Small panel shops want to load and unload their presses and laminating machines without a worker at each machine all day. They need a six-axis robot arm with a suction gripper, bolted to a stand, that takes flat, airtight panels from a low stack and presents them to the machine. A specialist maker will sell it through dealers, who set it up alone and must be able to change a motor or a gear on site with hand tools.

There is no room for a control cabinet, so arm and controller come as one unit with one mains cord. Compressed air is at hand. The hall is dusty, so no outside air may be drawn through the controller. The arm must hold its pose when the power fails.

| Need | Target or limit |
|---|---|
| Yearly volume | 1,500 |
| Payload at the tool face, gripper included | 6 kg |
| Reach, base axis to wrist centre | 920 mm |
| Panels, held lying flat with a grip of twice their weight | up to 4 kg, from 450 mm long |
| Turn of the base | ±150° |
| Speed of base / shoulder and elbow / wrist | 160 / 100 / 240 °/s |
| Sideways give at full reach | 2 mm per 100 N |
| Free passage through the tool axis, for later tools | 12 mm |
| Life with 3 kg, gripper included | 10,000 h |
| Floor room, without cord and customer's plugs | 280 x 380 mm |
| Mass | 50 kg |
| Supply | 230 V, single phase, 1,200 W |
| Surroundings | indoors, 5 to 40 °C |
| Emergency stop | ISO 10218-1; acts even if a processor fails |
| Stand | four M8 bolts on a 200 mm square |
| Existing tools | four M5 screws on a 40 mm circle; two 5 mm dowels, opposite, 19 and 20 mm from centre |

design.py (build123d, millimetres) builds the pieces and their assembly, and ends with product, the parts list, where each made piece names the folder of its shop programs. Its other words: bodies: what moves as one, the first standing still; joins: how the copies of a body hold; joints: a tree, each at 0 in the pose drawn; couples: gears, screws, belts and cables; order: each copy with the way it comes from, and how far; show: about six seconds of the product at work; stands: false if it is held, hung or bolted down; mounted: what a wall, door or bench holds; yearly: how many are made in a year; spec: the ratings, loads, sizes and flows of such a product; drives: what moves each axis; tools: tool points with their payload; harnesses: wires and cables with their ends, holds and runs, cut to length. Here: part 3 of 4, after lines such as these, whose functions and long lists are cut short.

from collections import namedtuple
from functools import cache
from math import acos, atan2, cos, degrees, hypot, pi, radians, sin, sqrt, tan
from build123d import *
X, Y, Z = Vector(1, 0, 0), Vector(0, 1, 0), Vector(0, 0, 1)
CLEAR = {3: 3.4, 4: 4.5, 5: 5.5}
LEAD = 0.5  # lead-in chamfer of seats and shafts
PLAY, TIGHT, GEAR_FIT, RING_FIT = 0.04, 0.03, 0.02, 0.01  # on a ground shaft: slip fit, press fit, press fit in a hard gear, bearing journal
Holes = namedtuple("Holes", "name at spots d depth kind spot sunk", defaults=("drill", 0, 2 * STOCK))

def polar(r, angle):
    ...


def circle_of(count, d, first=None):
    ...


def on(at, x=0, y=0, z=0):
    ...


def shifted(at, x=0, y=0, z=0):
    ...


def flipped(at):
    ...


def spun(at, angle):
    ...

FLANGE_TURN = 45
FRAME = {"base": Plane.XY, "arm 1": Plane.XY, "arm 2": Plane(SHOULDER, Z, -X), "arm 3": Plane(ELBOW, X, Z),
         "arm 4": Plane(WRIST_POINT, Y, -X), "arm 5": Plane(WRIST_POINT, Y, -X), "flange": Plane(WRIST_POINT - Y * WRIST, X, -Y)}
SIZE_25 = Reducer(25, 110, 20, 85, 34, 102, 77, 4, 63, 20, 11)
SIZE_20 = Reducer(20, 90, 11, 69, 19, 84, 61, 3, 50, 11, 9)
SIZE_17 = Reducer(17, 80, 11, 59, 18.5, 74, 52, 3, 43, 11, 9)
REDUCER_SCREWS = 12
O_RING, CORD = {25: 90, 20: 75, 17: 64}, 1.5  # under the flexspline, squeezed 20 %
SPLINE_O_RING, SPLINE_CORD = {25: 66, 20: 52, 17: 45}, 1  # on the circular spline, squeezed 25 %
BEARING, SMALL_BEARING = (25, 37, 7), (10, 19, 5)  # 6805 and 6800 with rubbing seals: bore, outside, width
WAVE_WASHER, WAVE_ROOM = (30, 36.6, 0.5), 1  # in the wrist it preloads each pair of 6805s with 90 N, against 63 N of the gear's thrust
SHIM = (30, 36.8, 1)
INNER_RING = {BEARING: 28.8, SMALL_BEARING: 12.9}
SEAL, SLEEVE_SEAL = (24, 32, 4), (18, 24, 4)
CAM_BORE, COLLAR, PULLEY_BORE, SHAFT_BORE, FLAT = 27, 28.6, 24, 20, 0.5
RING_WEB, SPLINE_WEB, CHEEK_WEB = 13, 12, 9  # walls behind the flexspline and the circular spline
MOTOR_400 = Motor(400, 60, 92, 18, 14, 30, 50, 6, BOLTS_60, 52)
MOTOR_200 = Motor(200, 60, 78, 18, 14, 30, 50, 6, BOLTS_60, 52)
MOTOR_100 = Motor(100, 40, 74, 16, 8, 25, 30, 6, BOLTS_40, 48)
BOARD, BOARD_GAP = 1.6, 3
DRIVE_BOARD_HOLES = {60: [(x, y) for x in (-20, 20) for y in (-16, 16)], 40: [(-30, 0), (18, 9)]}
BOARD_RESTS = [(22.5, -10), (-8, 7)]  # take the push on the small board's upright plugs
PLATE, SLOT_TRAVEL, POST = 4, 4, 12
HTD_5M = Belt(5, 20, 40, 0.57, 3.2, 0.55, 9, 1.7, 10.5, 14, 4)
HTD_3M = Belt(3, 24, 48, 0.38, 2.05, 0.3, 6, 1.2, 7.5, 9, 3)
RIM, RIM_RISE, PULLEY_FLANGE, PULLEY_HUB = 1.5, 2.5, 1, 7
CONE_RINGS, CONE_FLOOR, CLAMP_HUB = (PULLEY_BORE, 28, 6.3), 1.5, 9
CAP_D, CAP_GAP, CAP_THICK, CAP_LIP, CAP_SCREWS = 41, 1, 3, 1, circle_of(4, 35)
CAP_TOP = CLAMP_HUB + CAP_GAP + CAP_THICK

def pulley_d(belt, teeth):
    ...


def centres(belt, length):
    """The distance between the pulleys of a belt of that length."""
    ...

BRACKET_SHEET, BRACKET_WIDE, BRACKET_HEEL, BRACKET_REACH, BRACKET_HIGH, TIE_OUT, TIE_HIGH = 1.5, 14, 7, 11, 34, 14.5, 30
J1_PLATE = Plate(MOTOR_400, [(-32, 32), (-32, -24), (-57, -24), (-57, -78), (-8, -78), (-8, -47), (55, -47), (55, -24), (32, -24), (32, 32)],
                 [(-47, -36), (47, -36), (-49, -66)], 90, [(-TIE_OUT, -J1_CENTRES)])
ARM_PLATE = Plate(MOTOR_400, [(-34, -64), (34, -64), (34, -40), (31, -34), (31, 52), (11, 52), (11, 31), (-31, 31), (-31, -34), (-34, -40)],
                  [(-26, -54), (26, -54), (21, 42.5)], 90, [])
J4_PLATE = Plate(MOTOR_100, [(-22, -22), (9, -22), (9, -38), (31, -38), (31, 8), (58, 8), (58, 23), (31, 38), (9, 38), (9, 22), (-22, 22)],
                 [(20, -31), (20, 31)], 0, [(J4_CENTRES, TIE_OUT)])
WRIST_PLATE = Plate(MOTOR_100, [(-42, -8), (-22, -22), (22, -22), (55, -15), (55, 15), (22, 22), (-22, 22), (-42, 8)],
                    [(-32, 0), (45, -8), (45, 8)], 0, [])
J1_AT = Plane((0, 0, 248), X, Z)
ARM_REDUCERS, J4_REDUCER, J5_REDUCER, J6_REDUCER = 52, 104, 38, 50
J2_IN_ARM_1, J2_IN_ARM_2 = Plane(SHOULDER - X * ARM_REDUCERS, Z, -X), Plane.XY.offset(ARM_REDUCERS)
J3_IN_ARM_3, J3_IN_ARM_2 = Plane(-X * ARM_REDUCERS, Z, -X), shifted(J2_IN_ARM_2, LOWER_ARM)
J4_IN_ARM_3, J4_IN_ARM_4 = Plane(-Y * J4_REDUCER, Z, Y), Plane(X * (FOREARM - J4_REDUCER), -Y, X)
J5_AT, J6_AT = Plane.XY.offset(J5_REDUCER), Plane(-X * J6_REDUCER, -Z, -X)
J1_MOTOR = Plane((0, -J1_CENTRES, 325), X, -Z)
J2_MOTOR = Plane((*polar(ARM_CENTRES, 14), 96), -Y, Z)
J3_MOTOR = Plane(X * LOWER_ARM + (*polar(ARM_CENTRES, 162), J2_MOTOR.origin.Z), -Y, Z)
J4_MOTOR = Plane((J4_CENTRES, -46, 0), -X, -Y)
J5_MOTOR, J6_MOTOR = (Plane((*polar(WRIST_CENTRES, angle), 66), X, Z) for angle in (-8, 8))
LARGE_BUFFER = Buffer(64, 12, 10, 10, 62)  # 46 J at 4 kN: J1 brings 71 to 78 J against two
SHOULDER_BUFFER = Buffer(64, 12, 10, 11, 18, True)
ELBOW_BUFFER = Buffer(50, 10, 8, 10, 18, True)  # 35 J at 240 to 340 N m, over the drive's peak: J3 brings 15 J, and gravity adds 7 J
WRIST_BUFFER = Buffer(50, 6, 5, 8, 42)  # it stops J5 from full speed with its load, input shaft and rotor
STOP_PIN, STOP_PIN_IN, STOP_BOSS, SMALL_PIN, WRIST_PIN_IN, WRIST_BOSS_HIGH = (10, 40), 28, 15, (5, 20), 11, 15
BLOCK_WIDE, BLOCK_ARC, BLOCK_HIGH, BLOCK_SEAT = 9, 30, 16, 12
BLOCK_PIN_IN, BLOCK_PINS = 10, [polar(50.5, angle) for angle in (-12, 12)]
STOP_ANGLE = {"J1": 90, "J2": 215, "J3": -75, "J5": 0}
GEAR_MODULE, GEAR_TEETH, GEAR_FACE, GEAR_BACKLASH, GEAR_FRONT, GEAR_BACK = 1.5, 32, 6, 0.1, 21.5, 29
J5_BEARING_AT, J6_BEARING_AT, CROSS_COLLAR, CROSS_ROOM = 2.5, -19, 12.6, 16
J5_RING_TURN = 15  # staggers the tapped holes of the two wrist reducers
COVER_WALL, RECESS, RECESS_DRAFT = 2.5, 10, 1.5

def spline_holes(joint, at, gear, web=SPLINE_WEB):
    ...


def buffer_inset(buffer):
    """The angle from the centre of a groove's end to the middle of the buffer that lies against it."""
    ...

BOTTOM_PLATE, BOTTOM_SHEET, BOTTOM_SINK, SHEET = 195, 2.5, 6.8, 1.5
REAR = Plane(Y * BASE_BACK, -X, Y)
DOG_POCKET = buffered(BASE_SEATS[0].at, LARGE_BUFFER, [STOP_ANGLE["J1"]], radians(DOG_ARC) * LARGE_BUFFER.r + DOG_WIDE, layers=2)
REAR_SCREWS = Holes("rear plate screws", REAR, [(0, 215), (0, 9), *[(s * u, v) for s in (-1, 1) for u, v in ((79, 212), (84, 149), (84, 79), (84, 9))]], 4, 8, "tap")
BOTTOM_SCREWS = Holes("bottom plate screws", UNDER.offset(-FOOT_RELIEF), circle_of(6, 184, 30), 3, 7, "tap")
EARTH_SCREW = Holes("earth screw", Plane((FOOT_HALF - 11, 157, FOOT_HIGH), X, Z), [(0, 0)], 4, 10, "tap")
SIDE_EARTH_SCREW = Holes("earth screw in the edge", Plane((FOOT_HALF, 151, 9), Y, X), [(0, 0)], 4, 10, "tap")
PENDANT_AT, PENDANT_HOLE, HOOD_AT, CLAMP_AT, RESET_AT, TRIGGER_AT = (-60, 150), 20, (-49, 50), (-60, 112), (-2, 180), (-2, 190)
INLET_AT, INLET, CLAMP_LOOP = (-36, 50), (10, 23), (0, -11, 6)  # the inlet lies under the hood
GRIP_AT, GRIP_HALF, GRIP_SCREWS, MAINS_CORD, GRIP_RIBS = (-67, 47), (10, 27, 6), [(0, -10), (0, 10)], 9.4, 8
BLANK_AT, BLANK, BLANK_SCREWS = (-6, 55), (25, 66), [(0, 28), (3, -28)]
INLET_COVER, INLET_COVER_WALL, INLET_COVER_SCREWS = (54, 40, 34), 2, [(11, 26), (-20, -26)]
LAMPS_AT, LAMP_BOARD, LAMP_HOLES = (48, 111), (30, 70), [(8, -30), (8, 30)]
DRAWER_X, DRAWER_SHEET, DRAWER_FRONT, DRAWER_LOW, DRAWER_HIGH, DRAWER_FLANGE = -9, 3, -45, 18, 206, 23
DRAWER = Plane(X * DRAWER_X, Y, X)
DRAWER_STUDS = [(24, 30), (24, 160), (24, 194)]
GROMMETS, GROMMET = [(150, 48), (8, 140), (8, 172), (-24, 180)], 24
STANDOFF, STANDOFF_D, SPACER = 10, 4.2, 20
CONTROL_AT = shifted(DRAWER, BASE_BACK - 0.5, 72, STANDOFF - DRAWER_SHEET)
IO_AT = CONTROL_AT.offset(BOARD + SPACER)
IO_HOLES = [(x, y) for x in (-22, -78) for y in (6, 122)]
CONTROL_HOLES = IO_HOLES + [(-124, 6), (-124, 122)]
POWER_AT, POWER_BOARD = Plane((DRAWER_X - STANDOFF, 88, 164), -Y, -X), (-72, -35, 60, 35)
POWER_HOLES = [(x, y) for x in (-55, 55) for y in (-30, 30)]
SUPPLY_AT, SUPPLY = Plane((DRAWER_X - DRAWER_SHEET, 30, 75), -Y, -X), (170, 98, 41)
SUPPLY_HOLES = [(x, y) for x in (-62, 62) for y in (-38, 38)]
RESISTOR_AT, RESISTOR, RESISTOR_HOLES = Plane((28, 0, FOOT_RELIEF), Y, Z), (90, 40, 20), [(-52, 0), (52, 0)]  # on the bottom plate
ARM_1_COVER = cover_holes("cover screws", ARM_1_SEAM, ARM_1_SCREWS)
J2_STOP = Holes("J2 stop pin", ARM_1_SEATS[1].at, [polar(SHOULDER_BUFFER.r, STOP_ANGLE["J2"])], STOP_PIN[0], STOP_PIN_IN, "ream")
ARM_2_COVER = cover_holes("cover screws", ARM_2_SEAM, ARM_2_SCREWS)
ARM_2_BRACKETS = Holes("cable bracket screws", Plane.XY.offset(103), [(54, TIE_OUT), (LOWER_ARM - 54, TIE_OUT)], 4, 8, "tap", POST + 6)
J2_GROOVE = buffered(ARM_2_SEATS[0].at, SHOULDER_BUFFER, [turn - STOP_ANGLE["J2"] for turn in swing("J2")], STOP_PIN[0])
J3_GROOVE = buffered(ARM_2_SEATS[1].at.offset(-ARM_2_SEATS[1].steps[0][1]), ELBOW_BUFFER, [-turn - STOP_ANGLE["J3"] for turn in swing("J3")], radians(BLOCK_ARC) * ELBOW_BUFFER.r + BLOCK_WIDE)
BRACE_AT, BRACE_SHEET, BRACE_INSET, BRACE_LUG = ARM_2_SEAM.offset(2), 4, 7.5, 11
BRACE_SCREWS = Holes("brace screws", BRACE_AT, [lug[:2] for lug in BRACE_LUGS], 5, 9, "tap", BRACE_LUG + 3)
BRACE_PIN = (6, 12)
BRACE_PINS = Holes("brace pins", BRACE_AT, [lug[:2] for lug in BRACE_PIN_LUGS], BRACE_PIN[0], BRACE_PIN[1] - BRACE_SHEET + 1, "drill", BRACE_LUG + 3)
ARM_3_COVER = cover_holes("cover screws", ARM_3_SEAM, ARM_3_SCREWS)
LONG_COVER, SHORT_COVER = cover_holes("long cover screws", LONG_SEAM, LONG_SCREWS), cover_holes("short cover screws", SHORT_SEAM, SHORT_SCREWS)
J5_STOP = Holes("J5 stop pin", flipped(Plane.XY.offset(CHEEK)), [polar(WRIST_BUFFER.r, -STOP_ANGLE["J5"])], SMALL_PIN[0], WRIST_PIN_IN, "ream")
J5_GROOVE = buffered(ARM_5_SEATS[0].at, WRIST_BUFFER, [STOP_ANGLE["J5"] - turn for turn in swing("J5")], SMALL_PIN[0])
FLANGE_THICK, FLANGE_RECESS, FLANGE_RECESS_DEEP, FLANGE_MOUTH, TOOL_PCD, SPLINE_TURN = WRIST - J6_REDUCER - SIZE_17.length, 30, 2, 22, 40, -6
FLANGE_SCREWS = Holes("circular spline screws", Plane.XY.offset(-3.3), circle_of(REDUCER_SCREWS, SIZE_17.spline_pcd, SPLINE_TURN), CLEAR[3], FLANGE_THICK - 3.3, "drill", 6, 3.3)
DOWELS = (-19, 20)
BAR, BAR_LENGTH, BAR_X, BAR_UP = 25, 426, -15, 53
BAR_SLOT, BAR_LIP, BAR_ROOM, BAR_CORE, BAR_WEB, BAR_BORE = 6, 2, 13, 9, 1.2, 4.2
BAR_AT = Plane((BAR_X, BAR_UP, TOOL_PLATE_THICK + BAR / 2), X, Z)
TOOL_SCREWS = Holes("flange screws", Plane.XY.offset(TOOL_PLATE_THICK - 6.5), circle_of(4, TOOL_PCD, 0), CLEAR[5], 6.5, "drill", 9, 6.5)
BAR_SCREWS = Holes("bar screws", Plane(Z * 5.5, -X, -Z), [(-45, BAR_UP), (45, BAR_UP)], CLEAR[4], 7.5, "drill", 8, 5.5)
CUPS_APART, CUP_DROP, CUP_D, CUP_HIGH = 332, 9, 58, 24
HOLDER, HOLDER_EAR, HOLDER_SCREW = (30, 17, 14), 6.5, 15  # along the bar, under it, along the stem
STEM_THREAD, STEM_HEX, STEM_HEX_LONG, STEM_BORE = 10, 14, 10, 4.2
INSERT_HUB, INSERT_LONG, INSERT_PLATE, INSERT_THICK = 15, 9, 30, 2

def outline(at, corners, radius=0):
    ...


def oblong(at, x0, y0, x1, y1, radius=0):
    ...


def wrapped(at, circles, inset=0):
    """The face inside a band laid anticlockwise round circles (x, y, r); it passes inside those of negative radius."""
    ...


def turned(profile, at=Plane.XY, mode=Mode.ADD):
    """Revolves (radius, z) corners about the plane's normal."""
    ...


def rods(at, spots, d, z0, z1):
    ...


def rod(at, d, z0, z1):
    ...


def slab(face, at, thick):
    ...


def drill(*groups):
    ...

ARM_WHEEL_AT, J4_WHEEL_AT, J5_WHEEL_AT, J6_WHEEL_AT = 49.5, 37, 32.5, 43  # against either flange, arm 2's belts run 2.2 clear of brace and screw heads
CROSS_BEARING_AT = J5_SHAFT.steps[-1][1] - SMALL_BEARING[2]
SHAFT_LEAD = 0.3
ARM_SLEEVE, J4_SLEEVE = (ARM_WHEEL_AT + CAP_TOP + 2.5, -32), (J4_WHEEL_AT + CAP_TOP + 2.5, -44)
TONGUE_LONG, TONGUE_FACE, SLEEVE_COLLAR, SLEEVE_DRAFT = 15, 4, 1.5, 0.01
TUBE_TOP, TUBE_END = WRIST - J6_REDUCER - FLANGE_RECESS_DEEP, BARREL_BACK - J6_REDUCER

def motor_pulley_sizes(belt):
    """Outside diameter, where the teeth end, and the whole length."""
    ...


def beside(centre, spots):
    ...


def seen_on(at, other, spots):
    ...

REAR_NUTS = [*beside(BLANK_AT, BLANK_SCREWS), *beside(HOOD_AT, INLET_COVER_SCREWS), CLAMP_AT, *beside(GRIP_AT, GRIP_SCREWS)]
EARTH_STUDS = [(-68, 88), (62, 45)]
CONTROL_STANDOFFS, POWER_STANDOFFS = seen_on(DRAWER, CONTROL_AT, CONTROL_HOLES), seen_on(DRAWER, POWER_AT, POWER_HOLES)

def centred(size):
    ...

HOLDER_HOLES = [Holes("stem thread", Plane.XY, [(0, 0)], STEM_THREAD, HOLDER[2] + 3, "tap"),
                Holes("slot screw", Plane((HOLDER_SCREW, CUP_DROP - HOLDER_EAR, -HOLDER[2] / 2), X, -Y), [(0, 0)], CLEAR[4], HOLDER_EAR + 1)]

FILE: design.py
# The stem's origin is under its hexagon; both ends are threaded, and the back one has the M5 port for the hose fitting.
STEM_TIP = STEM_HEX_LONG + INSERT_LONG + 0.3
STEM_BACK = [(STEM_THREAD / 2 - 1, -HOLDER[2]), (STEM_THREAD / 2, 1 - HOLDER[2]), (STEM_THREAD / 2, -3), (STEM_THREAD / 2 - 1.1, -3), (STEM_THREAD / 2 - 1.1, 0)]
STEM_FRONT = [(STEM_THREAD / 2 - 1, STEM_TIP), (STEM_THREAD / 2, STEM_TIP - 1), *((r, STEM_HEX_LONG - z) for r, z in STEM_BACK[2:])]
STEM_PORT = Holes("hose port", Plane(-Z * HOLDER[2], X, -Z), [(0, 0)], 5, 6, "tap")


def make_cup_stem():
    with BuildPart() as stem:
        with BuildSketch():
            RegularPolygon(STEM_HEX / 2, 6, major_radius=False)
        extrude(amount=STEM_HEX_LONG)
        turned([(0, STEM_TIP), *STEM_FRONT, *STEM_BACK[::-1], (0, -HOLDER[2])])
        Hole(STEM_BORE / 2)
        drill(STEM_PORT)
    return stem.part


INSERT_OUTSIDE = [(INSERT_HUB / 2, 0), (INSERT_HUB / 2, INSERT_LONG - INSERT_THICK), (INSERT_PLATE / 2, INSERT_LONG - INSERT_THICK), (INSERT_PLATE / 2, INSERT_LONG)]


def make_cup_insert():
    """The tapped plate over which the cup is moulded"""
    with BuildPart() as insert:
        turned([(0, 0), *INSERT_OUTSIDE, (0, INSERT_LONG)])
        Hole(STEM_THREAD / 2)
    return insert.part


# The cup, from its collar to its lip: bellows of one and a half folds, which give 3 to under 10 N
# The stem's tip squeezes its floor by a fifth and seals. At -60 kPa a cup draws with 61 N through its waist, and its lip holds 148 N.
CUP_WAIST, CUP_FOLD = (20.5, 18.3), (26, 14)
CUP_OUTSIDE = [(10, 0), (10, 3), (20, 5), (21, 6), (21.2, 10.6), (25.5, 12.8), CUP_FOLD, (25.5, 15.2), CUP_WAIST, (CUP_D / 2, CUP_HIGH - 0.6), (CUP_D / 2, CUP_HIGH)]
CUP_FLOOR, CUP_ROOF = INSERT_LONG - 0.3, 11.5
CUP_HOLLOW = [(CUP_D / 2 - 1, CUP_HIGH), (18.5, 19.4), (18, 18.2), (18.5, 17.4), (23.6, 14.4), (23.6, 13.6), (19, CUP_ROOF), (1.5, CUP_ROOF), (1.5, CUP_FLOOR)]
CUP_INSIDE = [*CUP_HOLLOW, (STEM_THREAD / 2, CUP_FLOOR), (STEM_THREAD / 2, INSERT_LONG)]


def make_suction_cup():
    with BuildPart() as cup:
        turned(CUP_OUTSIDE + CUP_INSIDE + INSERT_OUTSIDE[::-1])
    return cup.part


# ======== Bought parts

def ring(inner, outer, z0, z1):
    with BuildPart() as part:
        turned([(inner / 2, z0), (outer / 2, z0), (outer / 2, z1), (inner / 2, z1)])
    return part.part


def hexagon(across, z0, z1):
    return slab(outline(Plane.XY.offset(z0), circle_of(6, across / cos(pi / 6), 0)), Plane.XY, z1 - z0)


def screw(d, length, head, key):
    top = head[-1][1]
    with BuildPart() as part:
        turned([(0, -length), (0.38 * d, -length), (d / 2, 0.12 * d - length), *head, (0, top)])
        if key:
            add(hexagon(key, top - d / 2, top), mode=Mode.SUBTRACT)
        else:
            with Locations((0, 0, top)):
                with PolarLocations(0, 2, angular_range=180):
                    Box(d, d / 5, d, mode=Mode.SUBTRACT)
    return part.part


def cap_screw(d, length):
    head, key = {3: (5.5, 2.5), 4: (7, 3), 5: (8.5, 4), 6: (10, 5)}[d]
    return screw(d, length, [(d / 2, 0), (head / 2, 0), (head / 2, 0.9 * d), (0.45 * head, d)], key)


def pan_screw(d, length):
    head, high = {3: (5.6, 2.4), 4: (8, 3.1)}[d]
    return screw(d, length, [(d / 2, 0), (head / 2, 0), (head / 2, 0.45 * high), (0.3 * head, high)], 0)


def button_screw(d, length):
    return screw(d, length, [(d / 2, 0), (0.95 * d, 0), (0.95 * d, 0.1 * d), (0.85 * d, 0.25 * d), (0.42 * d, 0.55 * d)], d - 1)


def dowel(d, length):
    with BuildPart() as pin:
        add(rod(Plane.XY, d + RING_FIT, 0, length))  # m6
        chamfer(pin.edges().filter_by(GeomType.CIRCLE), d / 10)
    return pin.part


def spring_pin(d, length):
    r, bore = (d + TIGHT) / 2, 0.3 * d
    with BuildPart() as pin:
        turned([(bore, 0), (r - SHAFT_LEAD, 0), (r, 1.2), (r, length - 1.2), (r - SHAFT_LEAD, length), (bore, length)])
        extrude(oblong(Plane.XY, 0, -0.2, d, 0.2), length, dir=Z, mode=Mode.SUBTRACT)
    return pin.part


def countersunk_screw(d, length):
    return screw(d, length, [(d / 2, -0.62 * d), (1.12 * d, 0)], d - 1)


def set_screw(d, length):
    return screw(d, length, [(d / 2, 0)], d / 2)


def nut(d, across, high):
    with BuildPart() as part:
        add(hexagon(across, 0, high))
        Hole(d / 2)
    return part.part


def clinch_nut():
    with BuildPart() as part:
        turned([(1.5, -0.9), (STANDOFF_D / 2, -0.9), (STANDOFF_D / 2, 0), (3.15, 0), (3.15, 1.5), (1.5, 1.5)])
    return part.part


def wave_washer():
    inner, outer, thick = WAVE_WASHER
    low = lambda angle: (WAVE_ROOM - thick + 0.2) * (1 - cos(radians(3 * angle))) / 2 - 0.1
    with BuildPart() as part:
        for start in range(0, 360, 120):
            loft([oblong(Plane.XZ.rotated((0, 0, angle)), inner / 2, low(angle), outer / 2, low(angle) + thick) for angle in range(start, start + 121, 10)])
    return part.part


def ball_track(bearing, gap):
    r, middle, high = INNER_RING[bearing] / 2 + gap, bearing[2] / 2, bearing[0] / 25
    return [(r, 0), (r, middle - 1), (r + high, middle - 1), (r + high, middle + 1), (r, middle + 1), (r, bearing[2])]


def inner_ring(bearing):
    with BuildPart() as part:
        turned([(bearing[0] / 2, 0), *ball_track(bearing, 0), (bearing[0] / 2, bearing[2])])
    return part.part


def outer_ring(bearing):
    with BuildPart() as part:
        turned([(bearing[1] / 2, 0), *ball_track(bearing, 0.05), (bearing[1] / 2, bearing[2])])
    return part.part


def lip_seal(shaft, outer, wide):
    r, out = (shaft - PLAY) / 2, outer / 2
    with BuildPart() as seal:
        turned([(r, 0.5), (r + 0.9, 0.5), (r + 1.2, wide - 1), (out - 1, wide - 1), (out - 1, 0), (out, 0), (out, wide), (r + 0.4, wide), (r, 1.5)])
    return seal.part


def race(gear, gap):
    """The V of the crossed roller bearing."""
    r, middle, v = gear.spline / 2 + gap, (gear.ring + 3) / 2, gear.ring / 5
    return [(r, middle - v), (r + v, middle), (r, middle + v)]

def flexspline(gear):
    """The hat-shaped flexspline with the outer ring of the crossed roller bearing."""
    out, mid, flex, groove = (gear.outer - PLAY) / 2, gear.spline / 2 + 0.03, gear.flex / 2, O_RING[gear.size] / 2 - 0.3
    with BuildPart() as part:
        turned([(mid, 0), (groove, 0), (groove, 1.2), (groove + 2.1, 1.2), (groove + 2.1, 0), (out, 0), (out, gear.ring), (mid, gear.ring), *race(gear, 0.03)[::-1],
                (mid, 1.6), (flex, 1.6), (flex, gear.length - 1), (flex - 0.6, gear.length - 1), (flex - 0.6, 1), (mid, 1)])
        add(rods(Plane.XY, circle_of(REDUCER_SCREWS, gear.ring_pcd), CLEAR[gear.screw], 0, gear.ring), mode=Mode.SUBTRACT)
        if gear is SIZE_25:
            add(rods(spun(Plane.XY, STOP_ANGLE["J3"]), BLOCK_PINS, SMALL_PIN[0], gear.ring - BLOCK_PIN_IN, gear.ring), mode=Mode.SUBTRACT)  # ordered with two H7 dowel holes
    return part.part


def circular_spline(gear):
    out, teeth, groove, top = (gear.spline - PLAY) / 2, gear.flex / 2 + 0.05, SPLINE_O_RING[gear.size] / 2 - 0.2, gear.length
    with BuildPart() as part:
        turned([(teeth + 1, 2.5), (out, 2.5), *race(gear, -PLAY / 2), (out, top), (groove + 1.4, top), (groove + 1.4, top - 0.75), (groove, top - 0.75), (groove, top),
                (teeth, top), (teeth, gear.cam_from), (teeth + 1, gear.cam_from)])
        add(rods(Plane.XY, circle_of(REDUCER_SCREWS, gear.spline_pcd), gear.screw, gear.length - gear.thread, gear.length), mode=Mode.SUBTRACT)
    return part.part


def wave_generator(gear):
    r, low, high = gear.flex / 2 - 0.65, gear.cam_from, gear.length - 1
    face = lambda z, dip: [(r - 4.5, z), (r - 4.5, z + dip), (r - 1, z + dip), (r - 1, z), (r, z)]
    with BuildPart() as part:
        turned([(CAM_BORE / 2, low), *face(low, 1.2), *face(high, -1.2)[::-1], (CAM_BORE / 2, high)])
    return part.part


BRAKE_LONG, PILOT_HIGH, MOTOR_SHIELD = 16, 2.5, 9


def board_on(motor, at=Plane.XY):
    return Plane(on(at, motor.frame / 2 + BOARD_GAP, 0, -motor.board_at), -at.z_dir, at.x_dir)


def motor_stator(motor):
    h, shaft, brake = motor.frame / 2, motor.shaft / 2 + 0.03, BRAKE_LONG + 4 - motor.body
    with BuildPart() as part:
        extrude(oblong(Plane.XY, -h, -h, h, h, 3), motor.body, dir=-Z)
        add([rod(Plane.XY, motor.pilot, 0, PILOT_HIGH), *rods(board_on(motor), DRIVE_BOARD_HOLES[motor.frame], 6, -BOARD_GAP, 0)])
        for x, y in motor.bolts:
            extrude(wrapped(Plane.XY.offset(-motor.flange), [(x, y, 4.2), (1.6 * x, 1.6 * y, 0.55 * abs(x))]), motor.body, dir=-Z, mode=Mode.SUBTRACT)
        add(rods(Plane.XY, motor.bolts, CLEAR[4], -motor.flange, 0) + rods(board_on(motor), DRIVE_BOARD_HOLES[motor.frame], 3, -6, 0), mode=Mode.SUBTRACT)
        turned([(0, PILOT_HIGH), (shaft, PILOT_HIGH), (shaft, -MOTOR_SHIELD), (h / 2 + 0.5, -MOTOR_SHIELD), (h / 2 + 0.5, brake + MOTOR_SHIELD), (shaft, brake + MOTOR_SHIELD), (shaft, brake),
                (0.8 * h, brake), (0.8 * h, brake - BRAKE_LONG), (shaft, brake - BRAKE_LONG), (shaft, -motor.body), (0, -motor.body)], mode=Mode.SUBTRACT)
    return part.part


def motor_rotor(motor):
    r, magnets, back = (motor.shaft - 0.02) / 2, motor.frame / 4, BRAKE_LONG + 4 - motor.body + MOTOR_SHIELD + 0.05
    with BuildPart() as part:
        turned([(0, motor.reach), (r - LEAD, motor.reach), (r, motor.reach - LEAD), (r, -MOTOR_SHIELD - 0.05), (magnets, -MOTOR_SHIELD - 0.05), (magnets, back), (r, back),
                (r, -motor.body - 5), (0, -motor.body - 5)])
        extrude(oblong(Plane.XY.offset(4), r - FLAT, -r, 2 * r, r), motor.reach, dir=Z, mode=Mode.SUBTRACT)
    return part.part


def motor_brake(motor):
    return ring(motor.shaft + 0.1, 0.8 * motor.frame, 4 - motor.body, BRAKE_LONG + 4 - motor.body)


def motor_encoder(motor):
    r, front, back, hole = motor.frame / 3, -motor.body, -motor.body - motor.cap, motor.shaft / 2 + 0.5
    with BuildPart() as part:
        turned([(hole, front), (r, front), (r, back + 2), (r - 2, back), (0, back), (0, front - 6), (hole, front - 6)])
    return part.part


def timing_belt(belt, length):
    pulleys = [(0, 0, pulley_d(belt, belt.large) / 2), (centres(belt, length), 0, pulley_d(belt, belt.small) / 2)]
    with BuildPart() as band:
        extrude(wrapped(Plane.XY, pulleys, -belt.back), belt.width / 2, both=True)
        extrude(wrapped(Plane.XY, pulleys), belt.width / 2, both=True, mode=Mode.SUBTRACT)
    return band.part


def spacer():
    with BuildPart() as part:
        add([hexagon(5.5, 0, SPACER), rod(Plane.XY, 3, -6, 0)])
        add(rod(Plane.XY, 3, SPACER - 8, SPACER), mode=Mode.SUBTRACT)
    return part.part


def power_supply():
    with BuildPart() as part:
        extrude(oblong(Plane.XY, *centred(SUPPLY)), SUPPLY[2], dir=Z)
        extrude(oblong(Plane.XY.offset(6), -SUPPLY[0] / 2 - 6, -42, 0, 42), 14, dir=Z)
        with Locations(Plane((SUPPLY[0] / 2, 0, SUPPLY[2] / 2), Y, X)):
            add([ring(d - 6, d, -3, 0) for d in (18, 27, 36)], mode=Mode.SUBTRACT)  # the fan's grille
        with Locations((-SUPPLY[0] / 2, 0, 30)):
            with GridLocations(0, 10, 1, 9):
                Box(6, 6, 14, mode=Mode.SUBTRACT)
        add(rods(Plane.XY, SUPPLY_HOLES, 4, 0, 7), mode=Mode.SUBTRACT)
    return part.part


RESISTOR_FOOT = 2.5


def braking_resistor():
    with BuildPart() as part:
        extrude(oblong(Plane.XY, *centred(RESISTOR)), RESISTOR[2], dir=Z)
        extrude(oblong(Plane.XY, *centred((RESISTOR[0] + 25, RESISTOR[1]))), RESISTOR_FOOT, dir=Z)
        add(rods(Plane.XY, RESISTOR_HOLES, CLEAR[4], 0, RESISTOR_FOOT), mode=Mode.SUBTRACT)
    return part.part


INLET_DEEP, INLET_FLANGE, SOCKET_DEEP = 25, 2.5, 14
MAINS_PLUG, PLUG_IN, PLUG_OUT, MAINS_PITCH = (7.6, 20.3), 10, 17.4, 6.35  # Universal MATE-N-LOK, 3 in line: 7.6 x 20.3 x 27.4


def mains_inlet():
    with BuildPart() as part:
        extrude(oblong(Plane.XY, *centred(INLET), 1), INLET_DEEP, dir=-Z)
        extrude(oblong(Plane.XY, *centred((INLET[0] + 4, INLET[1] + 4)), 2), INLET_FLANGE, dir=Z)
        extrude(oblong(Plane.XY.offset(-SHEET - 0.05), *centred((6, INLET[1] + 1.4))), 1.5, dir=-Z)
        extrude(oblong(Plane.XY.offset(-PLUG_IN), *centred(MAINS_PLUG), 1), PLUG_IN + INLET_FLANGE, dir=Z, mode=Mode.SUBTRACT)
    return part.part


def mains_plug():
    with BuildPart() as part:
        extrude(oblong(Plane.XY.offset(-PLUG_IN), *centred(MAINS_PLUG), 1), PLUG_IN + PLUG_OUT, dir=Z)
        extrude(oblong(Plane.XY.offset(INLET_FLANGE), *centred((4, INLET[1] + 4))), 10, dir=Z)  # its two latches
    return part.part


def pendant_socket():
    with BuildPart() as part:
        turned([(0, -SOCKET_DEEP), (PENDANT_HOLE / 2, -SOCKET_DEEP), (PENDANT_HOLE / 2, 0), (12, 0), (12, 8), (9, 8), (9, 16), (0, 16)])
        with BuildSketch():
            RegularPolygon(13.5, 6, major_radius=False, rotation=30)
        extrude(amount=3)
    return part.part


def bypass_plug():
    with BuildPart() as part:
        turned([(9, 8), (12.5, 8), (12.5, 48), (11.5, 49), (0, 49), (0, 17), (9, 17)])
    return part.part


def cable_clamp():
    loop = Plane(CLAMP_LOOP, Y, X)
    with BuildPart() as part:
        extrude(oblong(Plane.XY, -5, -11, 5, 5, 2), 2.4, dir=Z)
        add(rod(loop, 11.8, -5, 5))
        add([rod(loop, 9.4, -5, 5), rod(Plane.XY, CLEAR[3], 0, 3)], mode=Mode.SUBTRACT)
    return part.part


def cord_grip():
    """One half; the cord's axis is x."""
    with BuildPart() as part:
        extrude(oblong(Plane.XY, *centred(GRIP_HALF), 3), GRIP_HALF[2], dir=Z)
        add([rod(Plane.YZ, GRIP_RIBS, -5, 5), *(rod(Plane.YZ, MAINS_CORD + 0.2, x - 1, x + 1) for x in (-4, 0, 4))], mode=Mode.SUBTRACT)
        add(rods(Plane.XY, GRIP_SCREWS, CLEAR[3], 0, GRIP_HALF[2]), mode=Mode.SUBTRACT)
    return part.part


def grommet():
    r = GROMMET / 2
    with BuildPart() as part:
        turned([(r - 2, 1.5), (r + 2, 1.5), (r + 2, 0), (r, 0), (r, -DRAWER_SHEET), (r + 2, -DRAWER_SHEET), (r + 2, -DRAWER_SHEET - 1.5), (r - 2, -DRAWER_SHEET - 1.5)])
    return part.part


def slot_nut():
    with BuildPart() as part:
        extrude(oblong(Plane.XY, *centred((12, 11))), 3, dir=-Z)
        extrude(oblong(Plane.XY, *centred((12, BAR_SLOT - 0.2))), 1.2, dir=Z)
        Hole(2)
    return part.part


EJECTOR, EJECTOR_SCREWS, FITTING_LONG = (40, 22, 12.5), [(-9, 0), (9, 0)], 14
FITTING_HIGH = 7


def ejector():
    with BuildPart() as part:
        extrude(oblong(Plane.XY, -EJECTOR[0] / 2, 4 - EJECTOR[1], EJECTOR[0] / 2, 4, 1), EJECTOR[2], dir=Z)
        drill(Holes("screws", Plane.XY.offset(HOLDER_EAR), EJECTOR_SCREWS, CLEAR[4], HOLDER_EAR, "drill", 7.2, EJECTOR[2]))
        add([rod(Plane((0, -15, 4), Y, X), 2.5, -EJECTOR[0], EJECTOR[0]), rod(Plane((0, 0, 4), Y, X), 2.5, 14, EJECTOR[0])], mode=Mode.SUBTRACT)
    return part.part


def hose_fitting():
    outlet = Plane(Z * FITTING_HIGH, Y, X)
    with BuildPart() as part:
        add([hexagon(8, 0, 2.5), rod(Plane.XY, 7.6, 2.5, FITTING_HIGH + 5), rod(outlet, 7, 0, FITTING_LONG), rod(Plane.XY, 5, -4, 0)])
        add([rod(Plane.XY, 2.8, -4, FITTING_HIGH + 2), rod(outlet, 2.5, 0, FITTING_LONG)], mode=Mode.SUBTRACT)
    return part.part


# ======== Where each copy goes, on which body, and in which order

PLACES, BODIES, JOINS, COUPLES, DRIVEN = {}, {"base": []}, [], [], {}


def placed(link, at):
    return Plane(FRAME[link].location * at.location)


def xyz(vector):
    return [round(v, 4) + 0.0 for v in vector]


def fit(piece, body, at, spots=((0, 0),), z=0):
    """Places copies of a piece and gives their names."""
    places = PLACES.setdefault(piece, [])
    places += [shifted(at, x, y, z).location for x, y in spots]
    names = [f"{piece}-{k + 1}" for k in range(len(places) - len(spots), len(places))]
    BODIES.setdefault(body, []).extend(names)
    return names


def put(names, way=None, travel=0):
    return {"put": names, "from": xyz(way), "travel": travel} if way else {"put": names}


def lay(piece, body, at, spots=((0, 0),), z=0, travel=40):
    """Places copies, and gives the step that brings them in along the plane's normal."""
    return put(fit(piece, body, at, spots, z), at.z_dir, travel)


def group(name, steps, way, travel):
    return [{"group": name, "steps": steps}, put([f"@{name}"], way, travel)]


def join(names, other, how="press"):
    JOINS.extend([name, other, how] for name in names)
    return names


def bearing(kind, at, z, shaft_body, housing_body, sprung_in=None):
    """The two bearings of a shaft hold each other in their seats."""
    rings = fit(f"Bearing {kind} inner ring", shaft_body, at, z=z) + fit(f"Bearing {kind} outer ring", housing_body, at, z=z)
    if sprung_in:
        join(rings[1:], sprung_in)
    return rings


def set_screws(belt, body, at, hole, z):
    """One bears on the flat; like all screws of the drive train, they go in with thread locker."""
    return [lay(f"Set screw M{belt.set_screw}", body, Plane(on(turn, hole / 2 - flat + belt.set_screw, 0, z), at.z_dir, turn.x_dir), travel=30)
            for turn, flat in ((at, FLAT), (spun(at, 90), 0))]


# Each axis: its frame, reducer and ratio, the links with the flexspline and the circular spline, its input shaft.
Joint = namedtuple("Joint", "at gear ratio ring spline shaft")
AXES = {"J1": Joint(J1_AT, SIZE_25, 80, "base", "arm 1", "Input shaft"),
        "J2": Joint(J2_IN_ARM_1, SIZE_25, 120, "arm 1", "arm 2", "Input shaft"),
        "J3": Joint(placed("arm 3", J3_IN_ARM_3), SIZE_25, -120, "arm 3", "arm 2", "Input shaft"),
        "J4": Joint(placed("arm 3", J4_IN_ARM_3), SIZE_20, -50, "arm 4", "arm 3", "J4 input shaft"),
        "J5": Joint(placed("arm 5", J5_AT), SIZE_20, -50, "arm 5", "arm 4", "J5 input shaft"),
        "J6": Joint(placed("arm 5", J6_AT), SIZE_17, 51, "arm 5", "flange", "J6 input shaft")}
REDUCER = {"J1": "25 80", "J2": "25 120", "J3": "25 120", "J4": "20 50", "J5": "20 50", "J6": "17 50"}
LINK = {body: f"{body.capitalize()}-1" for body in FRAME}


def cartridge_steps(name, bearing_at, housing=None, behind=(), turn=0, ring_turn=0):
    """Shaft and bearings are pressed to the reducer on the bench, so that no force passes the balls; the cartridge is fitted and changed as one."""
    at, gear, ratio, ring_body, spline_body, shaft_piece = AXES[name]
    fast, up = f"{name} input", at.z_dir
    shaft = fit(shaft_piece, fast, at)
    parts = [*fit(f"Flexspline {REDUCER[name]}", ring_body, spun(at, ring_turn)), *fit(f"Circular spline {REDUCER[name]}", spline_body, spun(at, turn)),
             *join(fit(f"Wave generator {REDUCER[name]}", fast, at), shaft[0])]
    bearings = [put(bearing(6805, at, bearing_at, fast, ring_body, housing), -up, 40)]
    if name != "J6":
        bearings.append(put(bearing(6805, at, gear.length, fast, spline_body), up, 40))
    join([step["put"][0] for step in bearings], shaft[0])
    COUPLES.append({"follows": fast, "drive": name, "ratio": ratio, "between": [parts[2], parts[ratio > 0]], "unit": True})
    spots, stop = circle_of(REDUCER_SCREWS, gear.ring_pcd, STOP_ANGLE["J3"]), []
    if name == "J3":
        seat = spun(at, STOP_ANGLE[name]).offset(gear.ring)
        stop = [put(join(fit("Dowel 5x20", ring_body, seat, BLOCK_PINS, -BLOCK_PIN_IN), parts[0]), up, 25), lay("Stop block", ring_body, seat, [(ELBOW_BUFFER.r, 0)]),
                lay("Cap screw M4x40", ring_body, at, [spots.pop(0)], gear.ring + BLOCK_SEAT, 50)]
    return [lay(f"O-ring {O_RING[gear.size]}", ring_body, at, z=0.6, travel=70), *group(f"{name} cartridge", [put(parts), put(shaft, -up, 80), *bearings, *behind], up, 80),
            *stop, lay("Cap screw M4x30" if gear.screw == 4 else "Cap screw M3x16", ring_body, spun(at, ring_turn), spots, gear.ring),
            lay(f"O-ring {SPLINE_O_RING[gear.size]}", spline_body, at, z=gear.length - 0.375)]


def stack_steps(name, sleeve_piece="Cable sleeve"):
    """Sleeve, shim and cartridge go into the link with the flexspline."""
    joint = AXES[name]
    at, link = joint.at, LINK[joint.ring]
    return [put(join(fit(sleeve_piece, joint.ring, at), link), at.z_dir, 70), lay("Bearing shim", joint.ring, at, z=-BEARING[2] - SHIM[2], travel=80),
            *cartridge_steps(name, -BEARING[2])]


def seal_step(name):
    """The shaft seal is pressed to its shoulder from the reducer's side, before its link goes on; at J5 the bearing's own seals serve."""
    joint = AXES[name]
    return put(join(fit("Shaft seal 24", joint.spline, joint.at, z=joint.gear.length + SPLINE_WEB - SEAL[2]), LINK[joint.spline]), -joint.at.z_dir, 45)


def buffer_step(piece, buffer, body, groove, layer=0):
    """A buffer at each end of a groove; a dab of glue keeps it against that end. A blunt one lies upside down at the second."""
    at, inset = placed(body, groove.at), buffer_inset(buffer)
    first, second = (spun(at, angle).offset(layer * buffer.thick - groove.deep) for angle in (groove.start + inset, groove.end - inset))
    names = [fit(piece, body, seat, [(groove.r, 0)])[0] for seat in (first, flipped(second.offset(buffer.thick)) if buffer.blunt else second)]
    return put(join(names, LINK[body], "glue"), at.z_dir, 30)


def dog_step():
    """The dog lies loose in its pocket, to slide; arm 1's face covers it."""
    dog = fit("Stop dog", "base", spun(DOG_POCKET.at, STOP_ANGLE["J1"]), [(DOG_POCKET.r, 0)], -DOG_POCKET.deep)
    return put(join(dog, LINK["base"], "rests"), Z, 40)


def pin_step(piece, body, holes):
    at = placed(body, holes.at)
    return put(join(fit(piece, body, at, holes.spots, -holes.depth), LINK[body]), at.z_dir, 25)


def brace_pin_step():
    pins = fit("Spring pin 6x12", "arm 2", BRACE_IN_PLACE, BRACE_PINS.spots, BRACE_SHEET - BRACE_PIN[1])
    return put(join(join(pins, LINK["arm 2"]), "Arm 2 brace-1"), BRACE_IN_PLACE.z_dir, 25)


def wheel_steps(piece, body, z, hole=PULLEY_BORE):
    """The wrist's two large pulleys stand above the cheek's rim, where a straight key reaches their set screws."""
    at = AXES["J5"].at
    return [lay(piece, body, at, z=z, travel=25), *set_screws(HTD_3M, body, at.offset(z), hole, HTD_3M.wheel / 2)]


def clamp_steps(name, piece="Pulley 40", z=ARM_WHEEL_AT):
    """A large pulley with its cone rings and cap; the screws lie along the axis."""
    body, at = f"{name} input", AXES[name].at.offset(z)
    pulley, rings = lay(piece, body, at, travel=25), lay("Cone rings", body, at, z=CONE_FLOOR, travel=25)
    join([*pulley["put"], BODIES[body][0]], rings["put"][0])
    return [pulley, rings, lay("Clamp cap", body, at, travel=25), lay("Button screw M3x10", body, at, CAP_SCREWS, CAP_TOP, 25)]


def spline_step(name, web=SPLINE_WEB):
    """The screws of a circular spline go in from inside its link."""
    joint = AXES[name]
    holes = spline_holes(name, joint.at, joint.gear, web)
    return lay("Cap screw M4x20" if joint.gear is SIZE_25 else "Cap screw M3x16", joint.spline, holes.at, holes.spots, travel=25)


def bracket_steps(body, at):
    return [lay("Cable bracket", body, at), lay("Cap screw M4x6", body, at, z=BRACKET_SHEET)]


def motor_steps(name, body, at, motor, plate, plate_piece, belt_piece, wheel_piece, hub_out=False, under=0, plate_turn=0, board_turn=0, bracket_way=None):
    """A motor unit is built aside and screwed to its posts. under: they stand on the shaft's side, and the unit is lowered so far inward of its place."""
    at, belt, rotor = placed(body, at), HTD_5M if motor.frame == 60 else HTD_3M, f"{name} rotor"
    large = f"{wheel_piece}-{len(PLACES[wheel_piece])}"
    middle = on(Plane(PLACES[wheel_piece][-1]), z=belt.wheel / 2)
    level, reach = at.to_local_coords(middle).Z, RIM + belt.face / 2
    pulley_at, plate_at, board_at = at.offset(level - reach) if hub_out else flipped(at.offset(level + reach)), spun(at, plate_turn), spun(board_on(motor, at), board_turn)
    parts = [fit(f"Motor {part} {motor.watts} W", rotor if part == "rotor" else body, at)[0] for part in ("stator", "rotor", "brake", "encoder")]
    pulley = fit(f"Motor pulley {belt.small}", rotor, pulley_at)
    rim = join(fit(f"Pulley rim {belt.small}", rotor, pulley_at), pulley[0])
    board = lay("Large drive board" if motor.frame == 60 else "Small drive board", body, board_at)
    rests = [put(join(fit("Board rest", body, board_at, BOARD_RESTS), parts[0], "glue"), board_at.z_dir, 10)] if motor.frame == 40 else []
    unit = [put(parts), lay(plate_piece, body, plate_at), lay("Cap screw M4x10", body, flipped(at), [(x, -y) for x, y in motor.bolts], motor.flange, 110),
            *group(f"{name} motor pulley", [put(pulley), put(rim, -pulley_at.z_dir, 10)], at.z_dir, 35),
            *set_screws(belt, rotor, pulley_at, motor.shaft, motor_pulley_sizes(belt)[2] - PULLEY_HUB / 2),
            *rests, board, lay("Pan screw M3x6", body, board_at, DRIVE_BOARD_HOLES[motor.frame], BOARD)]
    for spot in plate.bracket:
        unit += bracket_steps(body, Plane(on(at, *spot), bracket_way, -at.z_dir))
    heads, slots = (flipped(plate_at), [(x, -y) for x, y in plate.slots]) if under else (plate_at.offset(PLATE), plate.slots)
    band = fit(belt_piece, body, Plane(middle, on(at, z=level) - middle, at.z_dir))
    COUPLES.append({"follows": rotor, "drive": "cross shaft" if name == "J6" else f"{name} input", "between": [pulley[0], large], "belt": band[0]})
    DRIVEN[name] = {"motor": motor, "at": at, "parts": parts, "board": board["put"][0]}
    built, way_in = group(f"{name} motor unit", unit, heads.z_dir, 170)
    screws = [lay("Washer M4", body, heads, slots), lay("Cap screw M4x12", body, heads, slots, 0.8)]
    if under:  # The belt lies on the large pulley first; the motor's pulley drops into the wide part of its loop, and is slid out to tension it.
        inward = (middle - on(at, z=level)).normalized()
        return [put(band, heads.z_dir, 25), built, {"put": way_in["put"], "path": [xyz(inward * under), xyz(heads.z_dir * 170)]}, *screws]
    return [built, way_in, *screws, {"put": band, "in_place": "wound"}]


def cover_steps(piece, body, holes, aside=None):
    at = placed(body, holes.at)
    way_in = {"put": fit(piece, body, at), "path": [xyz(at.z_dir * 38), xyz(aside)]} if aside else lay(piece, body, at, travel=110)
    return [way_in, lay("Pan screw M4x8", body, at, holes.spots, COVER_WALL, 70)]


def link_step(body):
    return put(fit(body.capitalize(), body, FRAME[body]))


def carrier_steps(name, bearing_at):
    """A bearing carrier of the wrist with its wave washer, and the steps that put it behind the reducer."""
    at = AXES[name].at
    piece = join(fit(f"{name} bearing carrier", "arm 5", at), LINK["arm 5"])
    return piece[0], group(f"{name} carrier", [put(piece), lay("Wave washer", "arm 5", at, z=bearing_at - WAVE_ROOM)], -at.z_dir, 40)


def wrist_steps():
    """The two cartridges, each with its mitre gear, go into the wrist body."""
    j5, j6, flange_at = AXES["J5"].at, AXES["J6"].at, spun(FRAME["flange"], FLANGE_TURN)
    a, b = j6.z_dir, j5.z_dir
    carrier_6, behind_6 = carrier_steps("J6", -BEARING[2])
    back, gear = bearing(6805, j6, J6_BEARING_AT, "J6 input", "arm 5"), fit("Mitre gear", "J6 input", j6, z=-J6_REDUCER)
    join([back[0], *gear], "J6 input shaft-1")
    behind_6 += [put(back, -a, 20), put(gear, -a, 20)]
    carrier_5, behind_5 = carrier_steps("J5", J5_BEARING_AT)
    cross, pinion = fit("Cross shaft", "cross shaft", j5), fit("Mitre pinion", "cross shaft", spun(j5, 180 / GEAR_TEETH), z=-J5_REDUCER)
    near, far = bearing(6800, j5, -SMALL_BEARING[2], "cross shaft", "arm 5"), bearing(6800, j5, CROSS_BEARING_AT, "cross shaft", "J5 input")
    join([near[0], far[0], *pinion], cross[0])
    behind_5 += [*group("cross shaft", [put(cross), put(far, -b, 70)], b, 70), put(near, -b, 20), put(pinion, -b, 20)]
    flange = fit("Flange", "flange", flange_at)
    steps = [link_step("arm 5"), put(join(fit("Shaft seal 18", "arm 5", flipped(j6), z=-TUBE_END - 2 - SLEEVE_SEAL[2]), LINK["arm 5"]), a, 70),
             *cartridge_steps("J6", -BEARING[2], carrier_6, behind_6, turn=SPLINE_TURN),
             *group("flange", [put(flange), put(join(fit("Wrist tube", "flange", j6), flange[0]), -a, 20)], a, 80),
             lay("Cap screw M3x16", "flange", flange_at, FLANGE_SCREWS.spots, -FLANGE_SCREWS.sunk),
             *cartridge_steps("J5", J5_BEARING_AT, carrier_5, behind_5, ring_turn=J5_RING_TURN), buffer_step("Wrist buffer", WRIST_BUFFER, "arm 5", J5_GROOVE)]
    COUPLES.append({"follows": "cross shaft", "drive": "J6 input", "ratio": -1, "between": [*pinion, *gear]})
    return steps


REAR_FACE = REAR.offset(SHEET)
LAMP_AT = shifted(REAR_FACE, *LAMPS_AT, -6 - BOARD)
CORD_AT = shifted(REAR_FACE, *GRIP_AT, GRIP_HALF[2])
LOCK_WASHER, LUG = 0.5, 0.8


def drawer_steps():
    """The controller is built on the rear plate and slid in like a drawer."""
    inward, mirror_y = flipped(REAR_FACE), lambda spots: [(x, -y) for x, y in spots]
    into_ports = [xyz(-Y * 8), xyz(X * 8), xyz(Z * 150)]
    plate, upright = fit("Rear plate", "base", REAR), fit("Board carrier", "base", DRAWER)
    pressed = lambda piece, at, spots, sheet_copy, z=0: put(join(fit(piece, "base", at, spots, z), sheet_copy[0]), -at.z_dir, 20)
    fitted = [put(upright), pressed("Standoff M3x10", DRAWER, CONTROL_STANDOFFS, upright, -DRAWER_SHEET), pressed("Standoff M3x10", flipped(DRAWER), mirror_y(POWER_STANDOFFS), upright),
              lay("Grommet", "base", DRAWER, GROMMETS), lay("Power supply", "base", SUPPLY_AT), lay("Pan screw M4x8", "base", DRAWER, seen_on(DRAWER, SUPPLY_AT, SUPPLY_HOLES))]
    return [put(plate), pressed("Stud M4x10", inward, mirror_y(DRAWER_STUDS), plate), pressed("Earth stud", inward, mirror_y(EARTH_STUDS), plate),
            pressed("Standoff M3x6", inward, mirror_y(beside(LAMPS_AT, LAMP_HOLES)), plate), put(join(fit("Clinch nut M3", "base", flipped(REAR), mirror_y(REAR_NUTS)), plate[0]), -Y, 20),
            put(fit("Lamp board", "base", LAMP_AT), -Y, 20), lay("Pan screw M3x6", "base", flipped(LAMP_AT), mirror_y(LAMP_HOLES)),
            put(join(fit("Mains inlet", "base", REAR_FACE, [INLET_AT]), plate[0], "snap"), Y, 40), lay("Pendant socket", "base", REAR_FACE, [PENDANT_AT]),
            lay("Socket nut", "base", flipped(REAR), mirror_y([PENDANT_AT])), lay("Earth lock washer", "base", flipped(REAR), mirror_y(EARTH_STUDS)), *group("carrier", fitted, -Y, 30),
            lay("Nut M4", "base", flipped(REAR), mirror_y(DRAWER_STUDS), DRAWER_SHEET, 12),
            lay("Power board", "base", POWER_AT), lay("Pan screw M3x6", "base", POWER_AT, POWER_HOLES, BOARD),
            {"put": fit("Control board", "base", CONTROL_AT), "path": into_ports}, lay("Pan screw M3x6", "base", CONTROL_AT, CONTROL_HOLES[len(IO_HOLES):], BOARD),
            lay("Spacer M3x20", "base", CONTROL_AT, IO_HOLES, BOARD), {"put": fit("IO board", "base", IO_AT), "path": into_ports}, lay("Pan screw M3x6", "base", IO_AT, IO_HOLES, BOARD),
            lay("Nut M4", "base", flipped(REAR), mirror_y(EARTH_STUDS), LOCK_WASHER + LUG, 12)]


def bottom_steps():
    """The braking resistor sheds its heat through the bottom plate into the foot."""
    at = BOTTOM_SCREWS.at
    plate = fit("Bottom plate", "base", at)
    studs = join(fit("Stud M4x10", "base", RESISTOR_AT, RESISTOR_HOLES, -BOTTOM_SHEET), plate[0])
    fitted = [put(plate), put(studs, -Z, 20), lay("Braking resistor", "base", RESISTOR_AT), lay("Nut M4", "base", RESISTOR_AT, RESISTOR_HOLES, RESISTOR_FOOT)]
    return [*group("bottom", fitted, -Z, 40), lay("Countersunk screw M3x8", "base", at, BOTTOM_SCREWS.spots, BOTTOM_SHEET)]


BAR_IN_PLACE = placed("flange", BAR_AT)
CUPS_AT = [shifted(BAR_IN_PLACE, s * CUPS_APART / 2, -BAR / 2 - CUP_DROP, HOLDER[2] / 2) for s in (-1, 1)]
EJECTOR_AT = Plane(on(BAR_IN_PLACE, -102, 0, -BAR / 2), -X, Y)


def gripper_steps():
    flange, slide = FRAME["flange"], []
    seats = [(placed("flange", BAR_SCREWS.at), BAR_SCREWS.spots), (EJECTOR_AT.offset(HOLDER_EAR), EJECTOR_SCREWS),
             *((Plane(at.location * HOLDER_HOLES[1].at.location), [(0, 0)]) for at in CUPS_AT)]
    for at, spots in seats:
        slide += fit("Slot nut M4", "flange", at, spots, -HOLDER_EAR - BAR_LIP)
    screws = [lay("Cap screw M4x12", "flange", at, spots, travel=20) for at, spots in seats]
    steps = [put(fit("Bar", "flange", Plane(BAR_IN_PLACE.origin, Z, X))), put(slide, X, BAR_LENGTH), put(fit("Tool plate", "flange", flange), Y, 20), screws[0], lay("Ejector", "flange", EJECTOR_AT), screws[1]]
    for at, fastening in zip(CUPS_AT, screws[2:]):
        insert = fit("Cup insert", "flange", at, z=STEM_HEX_LONG)
        cup = join(fit("Suction cup", "flange", at, z=STEM_HEX_LONG), insert[0], "overmould")
        steps += [put(fit("Cup holder", "flange", at), -Z, 20), fastening, lay("Cup stem", "flange", at), lay("Hose fitting", "flange", spun(flipped(at), 180 * (at.origin.X > 0)), z=HOLDER[2], travel=20),
                  *group(f"moulded {cup[0].lower()}", [put(insert), put(cup, at.z_dir, 20)], at.z_dir, 20)]  # the two leave the mould as one
    dowels = join(fit("Dowel 5x10", "flange", flange, [polar(r, FLANGE_TURN) for r in DOWELS], -5), LINK["flange"])
    return [put(dowels, -Y, 15), *group("gripper", steps, -Y, 30), lay("Cap screw M5x12", "flange", placed("flange", TOOL_SCREWS.at), TOOL_SCREWS.spots)]


WRIST_STEPS = group("wrist", wrist_steps(), X, 80)
FOREARM_STEPS = [link_step("arm 4"), pin_step("Dowel 5x20", "arm 4", J5_STOP), *stack_steps("J4", "J4 cable sleeve"), *WRIST_STEPS,
                 spline_step("J5", CHEEK_WEB), *wheel_steps("Pulley 48", "J5 input", J5_WHEEL_AT),
                 *motor_steps("J5", "arm 4", J5_MOTOR, MOTOR_100, WRIST_PLATE, "Wrist motor plate", "Wrist belt", "Pulley 48", hub_out=True),
                 *wheel_steps("Cross pulley", "cross shaft", J6_WHEEL_AT, SMALL_BEARING[0]),
                 *motor_steps("J6", "arm 4", J6_MOTOR, MOTOR_100, WRIST_PLATE, "Wrist motor plate", "Wrist belt", "Cross pulley")]
UPPER_ARM_STEPS = [link_step("arm 3"), seal_step("J4"), *group("forearm", FOREARM_STEPS, -Y, 70), spline_step("J4"), *clamp_steps("J4", "J4 pulley", J4_WHEEL_AT),
                   *motor_steps("J4", "arm 3", J4_MOTOR, MOTOR_100, J4_PLATE, "J4 motor plate", "J4 belt", "J4 pulley", under=11, bracket_way=Z), *stack_steps("J3")]
SHOULDER_STEPS = [link_step("arm 1"), seal_step("J1"), pin_step("Dowel 10x40", "arm 1", J2_STOP)]
LOWER_ARM_STEPS = [link_step("arm 2"), seal_step("J2"), seal_step("J3"), buffer_step("Shoulder buffer", SHOULDER_BUFFER, "arm 2", J2_GROOVE), buffer_step("Elbow buffer", ELBOW_BUFFER, "arm 2", J3_GROOVE)]
BRACE_IN_PLACE = placed("arm 2", BRACE_AT)

ORDER = [link_step("base"), *bottom_steps(), *stack_steps("J1"), *(buffer_step("Large buffer", LARGE_BUFFER, "base", DOG_POCKET, layer) for layer in (0, 1)),
         dog_step(), *group("shoulder", SHOULDER_STEPS, Z, 70), spline_step("J1"), *clamp_steps("J1"),
         *motor_steps("J1", "arm 1", J1_MOTOR, MOTOR_400, J1_PLATE, "J1 motor plate", "J1 belt", "Pulley 40", under=8, board_turn=180, bracket_way=X),
         *stack_steps("J2"), *group("lower arm", LOWER_ARM_STEPS, -X, 60), spline_step("J2"), *clamp_steps("J2"),
         *motor_steps("J2", "arm 2", J2_MOTOR, MOTOR_400, ARM_PLATE, "Arm motor plate", "Arm belt", "Pulley 40", hub_out=True),
         *group("upper arm", UPPER_ARM_STEPS, X, 60), spline_step("J3"), *clamp_steps("J3"),
         *motor_steps("J3", "arm 2", J3_MOTOR, MOTOR_200, ARM_PLATE, "Arm motor plate", "Arm belt", "Pulley 40", hub_out=True, plate_turn=180),
         *(step for spot in ARM_2_BRACKETS.spots for step in bracket_steps("arm 2", Plane(on(placed("arm 2", ARM_2_BRACKETS.at), *spot), -Y, -X))),
         lay("Arm 2 brace", "arm 2", BRACE_IN_PLACE), brace_pin_step(), lay("Cap screw M5x12", "arm 2", BRACE_IN_PLACE, BRACE_SCREWS.spots, BRACE_SHEET),
         *group("drawer", drawer_steps(), Y, 230), lay("Pan screw M4x8", "base", REAR_FACE, REAR_SCREWS.spots),
         lay("Fieldbus blank", "base", REAR_FACE, [BLANK_AT]), lay("Pan screw M3x6", "base", REAR_FACE, beside(BLANK_AT, BLANK_SCREWS), SHEET),
         put(join(fit("Mains plug", "base", REAR_FACE, [INLET_AT]), "Mains inlet-1"), Y, 30),
         lay("Cable clamp", "base", REAR_FACE, [CLAMP_AT]), lay("Pan screw M3x6", "base", REAR_FACE, [CLAMP_AT], 2.4),
         put(fit("Cord grip", "base", flipped(CORD_AT)), Y, 20), lay("Cord grip", "base", CORD_AT), lay("Pan screw M3x16", "base", CORD_AT, GRIP_SCREWS, GRIP_HALF[2]),
         lay("Inlet cover", "base", REAR_FACE, [HOOD_AT]), lay("Pan screw M3x6", "base", REAR_FACE, beside(HOOD_AT, INLET_COVER_SCREWS), INLET_COVER_WALL),
         lay("Bypass plug", "base", REAR_FACE, [PENDANT_AT]), lay("Pan screw M4x8", "base", EARTH_SCREW.at), lay("Pan screw M4x8", "base", SIDE_EARTH_SCREW.at),
         *cover_steps("Arm 1 cover", "arm 1", ARM_1_COVER, X * 180), *cover_steps("Arm 2 cover", "arm 2", ARM_2_COVER), *cover_steps("Arm 3 cover", "arm 3", ARM_3_COVER),
         *cover_steps("Arm 4 long cover", "arm 4", LONG_COVER), *cover_steps("Arm 4 short cover", "arm 4", SHORT_COVER), *gripper_steps()]


# ======== Wiring

# The nets of each plug, from pin 1 on
BUS_POWER, BUS_SIGNAL = ["+48V"] * 3 + ["GND"] * 3, ["+24V_LOGIC", "GND", "BUS_A", "BUS_B", None, None, "+12V_GATE", "+24V_BRAKE"]
MOTOR_LEAD, BRAKE_LEAD, ENCODER_LEAD = ["U", "V", "W"], ["+24V_BRAKE", "BRAKE"], ["+5V", "GND", "ENC_A", "ENC_B"]
SUPPLY_LINK, RESISTOR_LINK = ["+48V_IN", "+48V_IN", "GND", "GND"], ["DUMP", "+48V", "RUN1", "COOL"]
POWER_LINK = ["+24V", "GND", "BUS_A", "BUS_B", "RUN1", "RUN2", "READY", "START", "ALIVE", "LIVE", "FREE", "CHOP", "RAIL"]
STOP_LOOPS = ["LOOP1", "LOOP2", "STOP1", "STOP2", "GUARD1", "GUARD2"]
PENDANT_LINK = ["+24V_PENDANT", "GND", "PENDANT_A", "PENDANT_B", "MODE", *STOP_LOOPS, "RUN1", "RUN2", "FREE"]
IO_LINK, LAMP_LINK = ["+24V", "+3V3", "GND", "SCK", "MOSI", "MISO", "IO_CS", *STOP_LOOPS, "FREE"], ["TEST", "TEACH", "AUTO", "PROGRAM", "ERROR", "ESTOP", "GND"]
COLOURS = ["red", "black", "white", "blue", "yellow", "grey", "violet", "orange", "brown", "pink", "green"]
BUS_WIRES, BUS_SIGNAL_WIRES = ["AWG20 red flex"] * 3 + ["AWG20 black flex"] * 3, [f"AWG{24 if net == BRAKE_LEAD[0] else 26} {colour} flex" for net, colour in zip(BUS_SIGNAL, COLOURS)]
BUS_SIGNAL_AMPS, BRAKE_AMPS = [0.3, 0.3, 0.02, 0.02, 0, 0, 0.03], 0.27
USER_LINE, PLUG_STAGGER = 100, 15
MOTOR_AMPS = {400: 8.3, 200: 6.2, 100: 2.8}  # in each phase at the lasting torque, by the motor's watts
BUS_AMPS = {"J1": 9, "J2": 7, "J3": 4.5, "J4": 2.5, "J5": 1.6, "J6": 0.8}  # lasting current of the motor rail up to that drive


def socket(board, ref, **more):
    return {"board": board, "ref": ref, **more}


def end(copy, by, at, out, row=None, **more):
    return {"on": copy, "by": by, "at": xyz(at), "out": xyz(out), **({"row": xyz(row)} if row else {}), **more}


def way(at, *points):
    return [xyz(on(at, *p)) for p in points]


def through(grommet_number):
    return xyz(on(DRAWER, *GROMMETS[grommet_number], -DRAWER_SHEET / 2))


def pin_to_pin(a, b, nets, wires, amps):
    return [[net, f"{a}.{pin}", f"{b}.{pin}", wire, current] for pin, (net, wire, current) in enumerate(zip(nets, wires, amps), 1) if net]


def loom(name, after, a, b, route, nets, wires, amps, holds=(), **words):
    """A harness between two ends."""
    return {"name": name, "after": after, "ends": {"a": a, "b": b}, "holds": dict(holds), "runs": [{"via": ["a", *route, "b"], **words}],
            "wires": pin_to_pin("a", "b", nets, wires, amps)}


def signal_loom(name, after, a, b, route, nets, amps=0.1, **words):
    return loom(name, after, a, b, route, nets, [f"AWG26 {colour}" for colour in COLOURS * 2], [amps] * len(nets), **words)


def motor_looms(name):
    motor, at, parts, board = DRIVEN[name].values()
    large, back, cap = motor.frame == 60, -motor.body, -motor.body - motor.cap
    power = way(at, (16, -16, -122)) if large else way(at, (12, -16, -95), (48, -12, -97))
    signal = way(at, (22, 15, min(cap, -100) - 8)) if large else way(at, (15, 12, -98), (38, 22, -90), (44, 20, -74))
    lengths = {400: (85, 65, 70), 200: (95, 55, 80), 100: (90, 85, None)}[motor.watts]
    power, signal, brake, holds = [lengths[0], *power], [lengths[1], *signal], [lengths[2], *way(at, (24, -14, -104), (28, 8, -106))], ({}, {}, {})
    if name == "J1":  # Its board has the bus sockets on top, under the cover; the leads run down the motor's side.
        power = [75, *way(at, (3, -34, -108)), "side", 115, *way(at, (30, -42, -22), (54, -28, -4), (52, -8, 16))]
        signal = [95, *way(at, (10, -8, -122), (17, -33, -104)), "side", 92, *way(at, (28, -36, -22), (46, -30, -10), (46, -20, 2))]
        brake = [65, *way(at, (13, -33, -100)), "side", 120, *way(at, (26, -39, -22), (48, -30, -4), (46, -16, 6))]
        holds = [{"side": taped(parts[0], on(at, x, -motor.frame / 2 - off, -55), at.z_dir)} for x, off in ((4, 3.2), (17, 1.5), (11.5, 1.8))]
    phases = MOTOR_LEAD, [f"AWG{18 if large else 22} {colour} silicone" for colour in ("red", "white", "black")], [MOTOR_AMPS[motor.watts]] * 3
    coil = BRAKE_LEAD, ["AWG24 yellow silicone"] * 2, [BRAKE_AMPS] * 2
    lead = lambda x, y: end(parts[0], "lead", on(at, x * motor.frame, y * motor.frame, back), -at.z_dir, at.x_dir)
    looms = [loom(f"{name} motor", board, lead(0, -0.42), socket(board, "J3"), power, *(phases if large else (a + b for a, b in zip(phases, coil))), holds[0])]
    if large:
        looms.append(loom(f"{name} brake", board, lead(0.2, -0.42), socket(board, "J7"), brake, *coil, holds[2]))
    return [*looms,
            signal_loom(f"{name} encoder", board, end(parts[3], "lead", on(at, 0, motor.frame / 6, cap), -at.z_dir, at.y_dir), socket(board, "J4"), signal, ENCODER_LEAD, holds=holds[1], cover="twisted")]


def bus_sockets(name, incoming):
    refs = ("J1", "J5") if incoming != (name in ("J2", "J3")) else ("J2", "J6")
    return [socket(DRIVEN[name]["board"], ref, keyed="a drive's two sockets of each kind are wired alike") for ref in refs]


def sleeve_tie(name, copy, sizes=ARM_SLEEVE):
    at = AXES[name].at
    return {"tie": copy, "at": xyz(on(at, -TONGUE_FACE, 0, sizes[1] + TONGUE_LONG / 2)), "along": xyz(at.z_dir)}
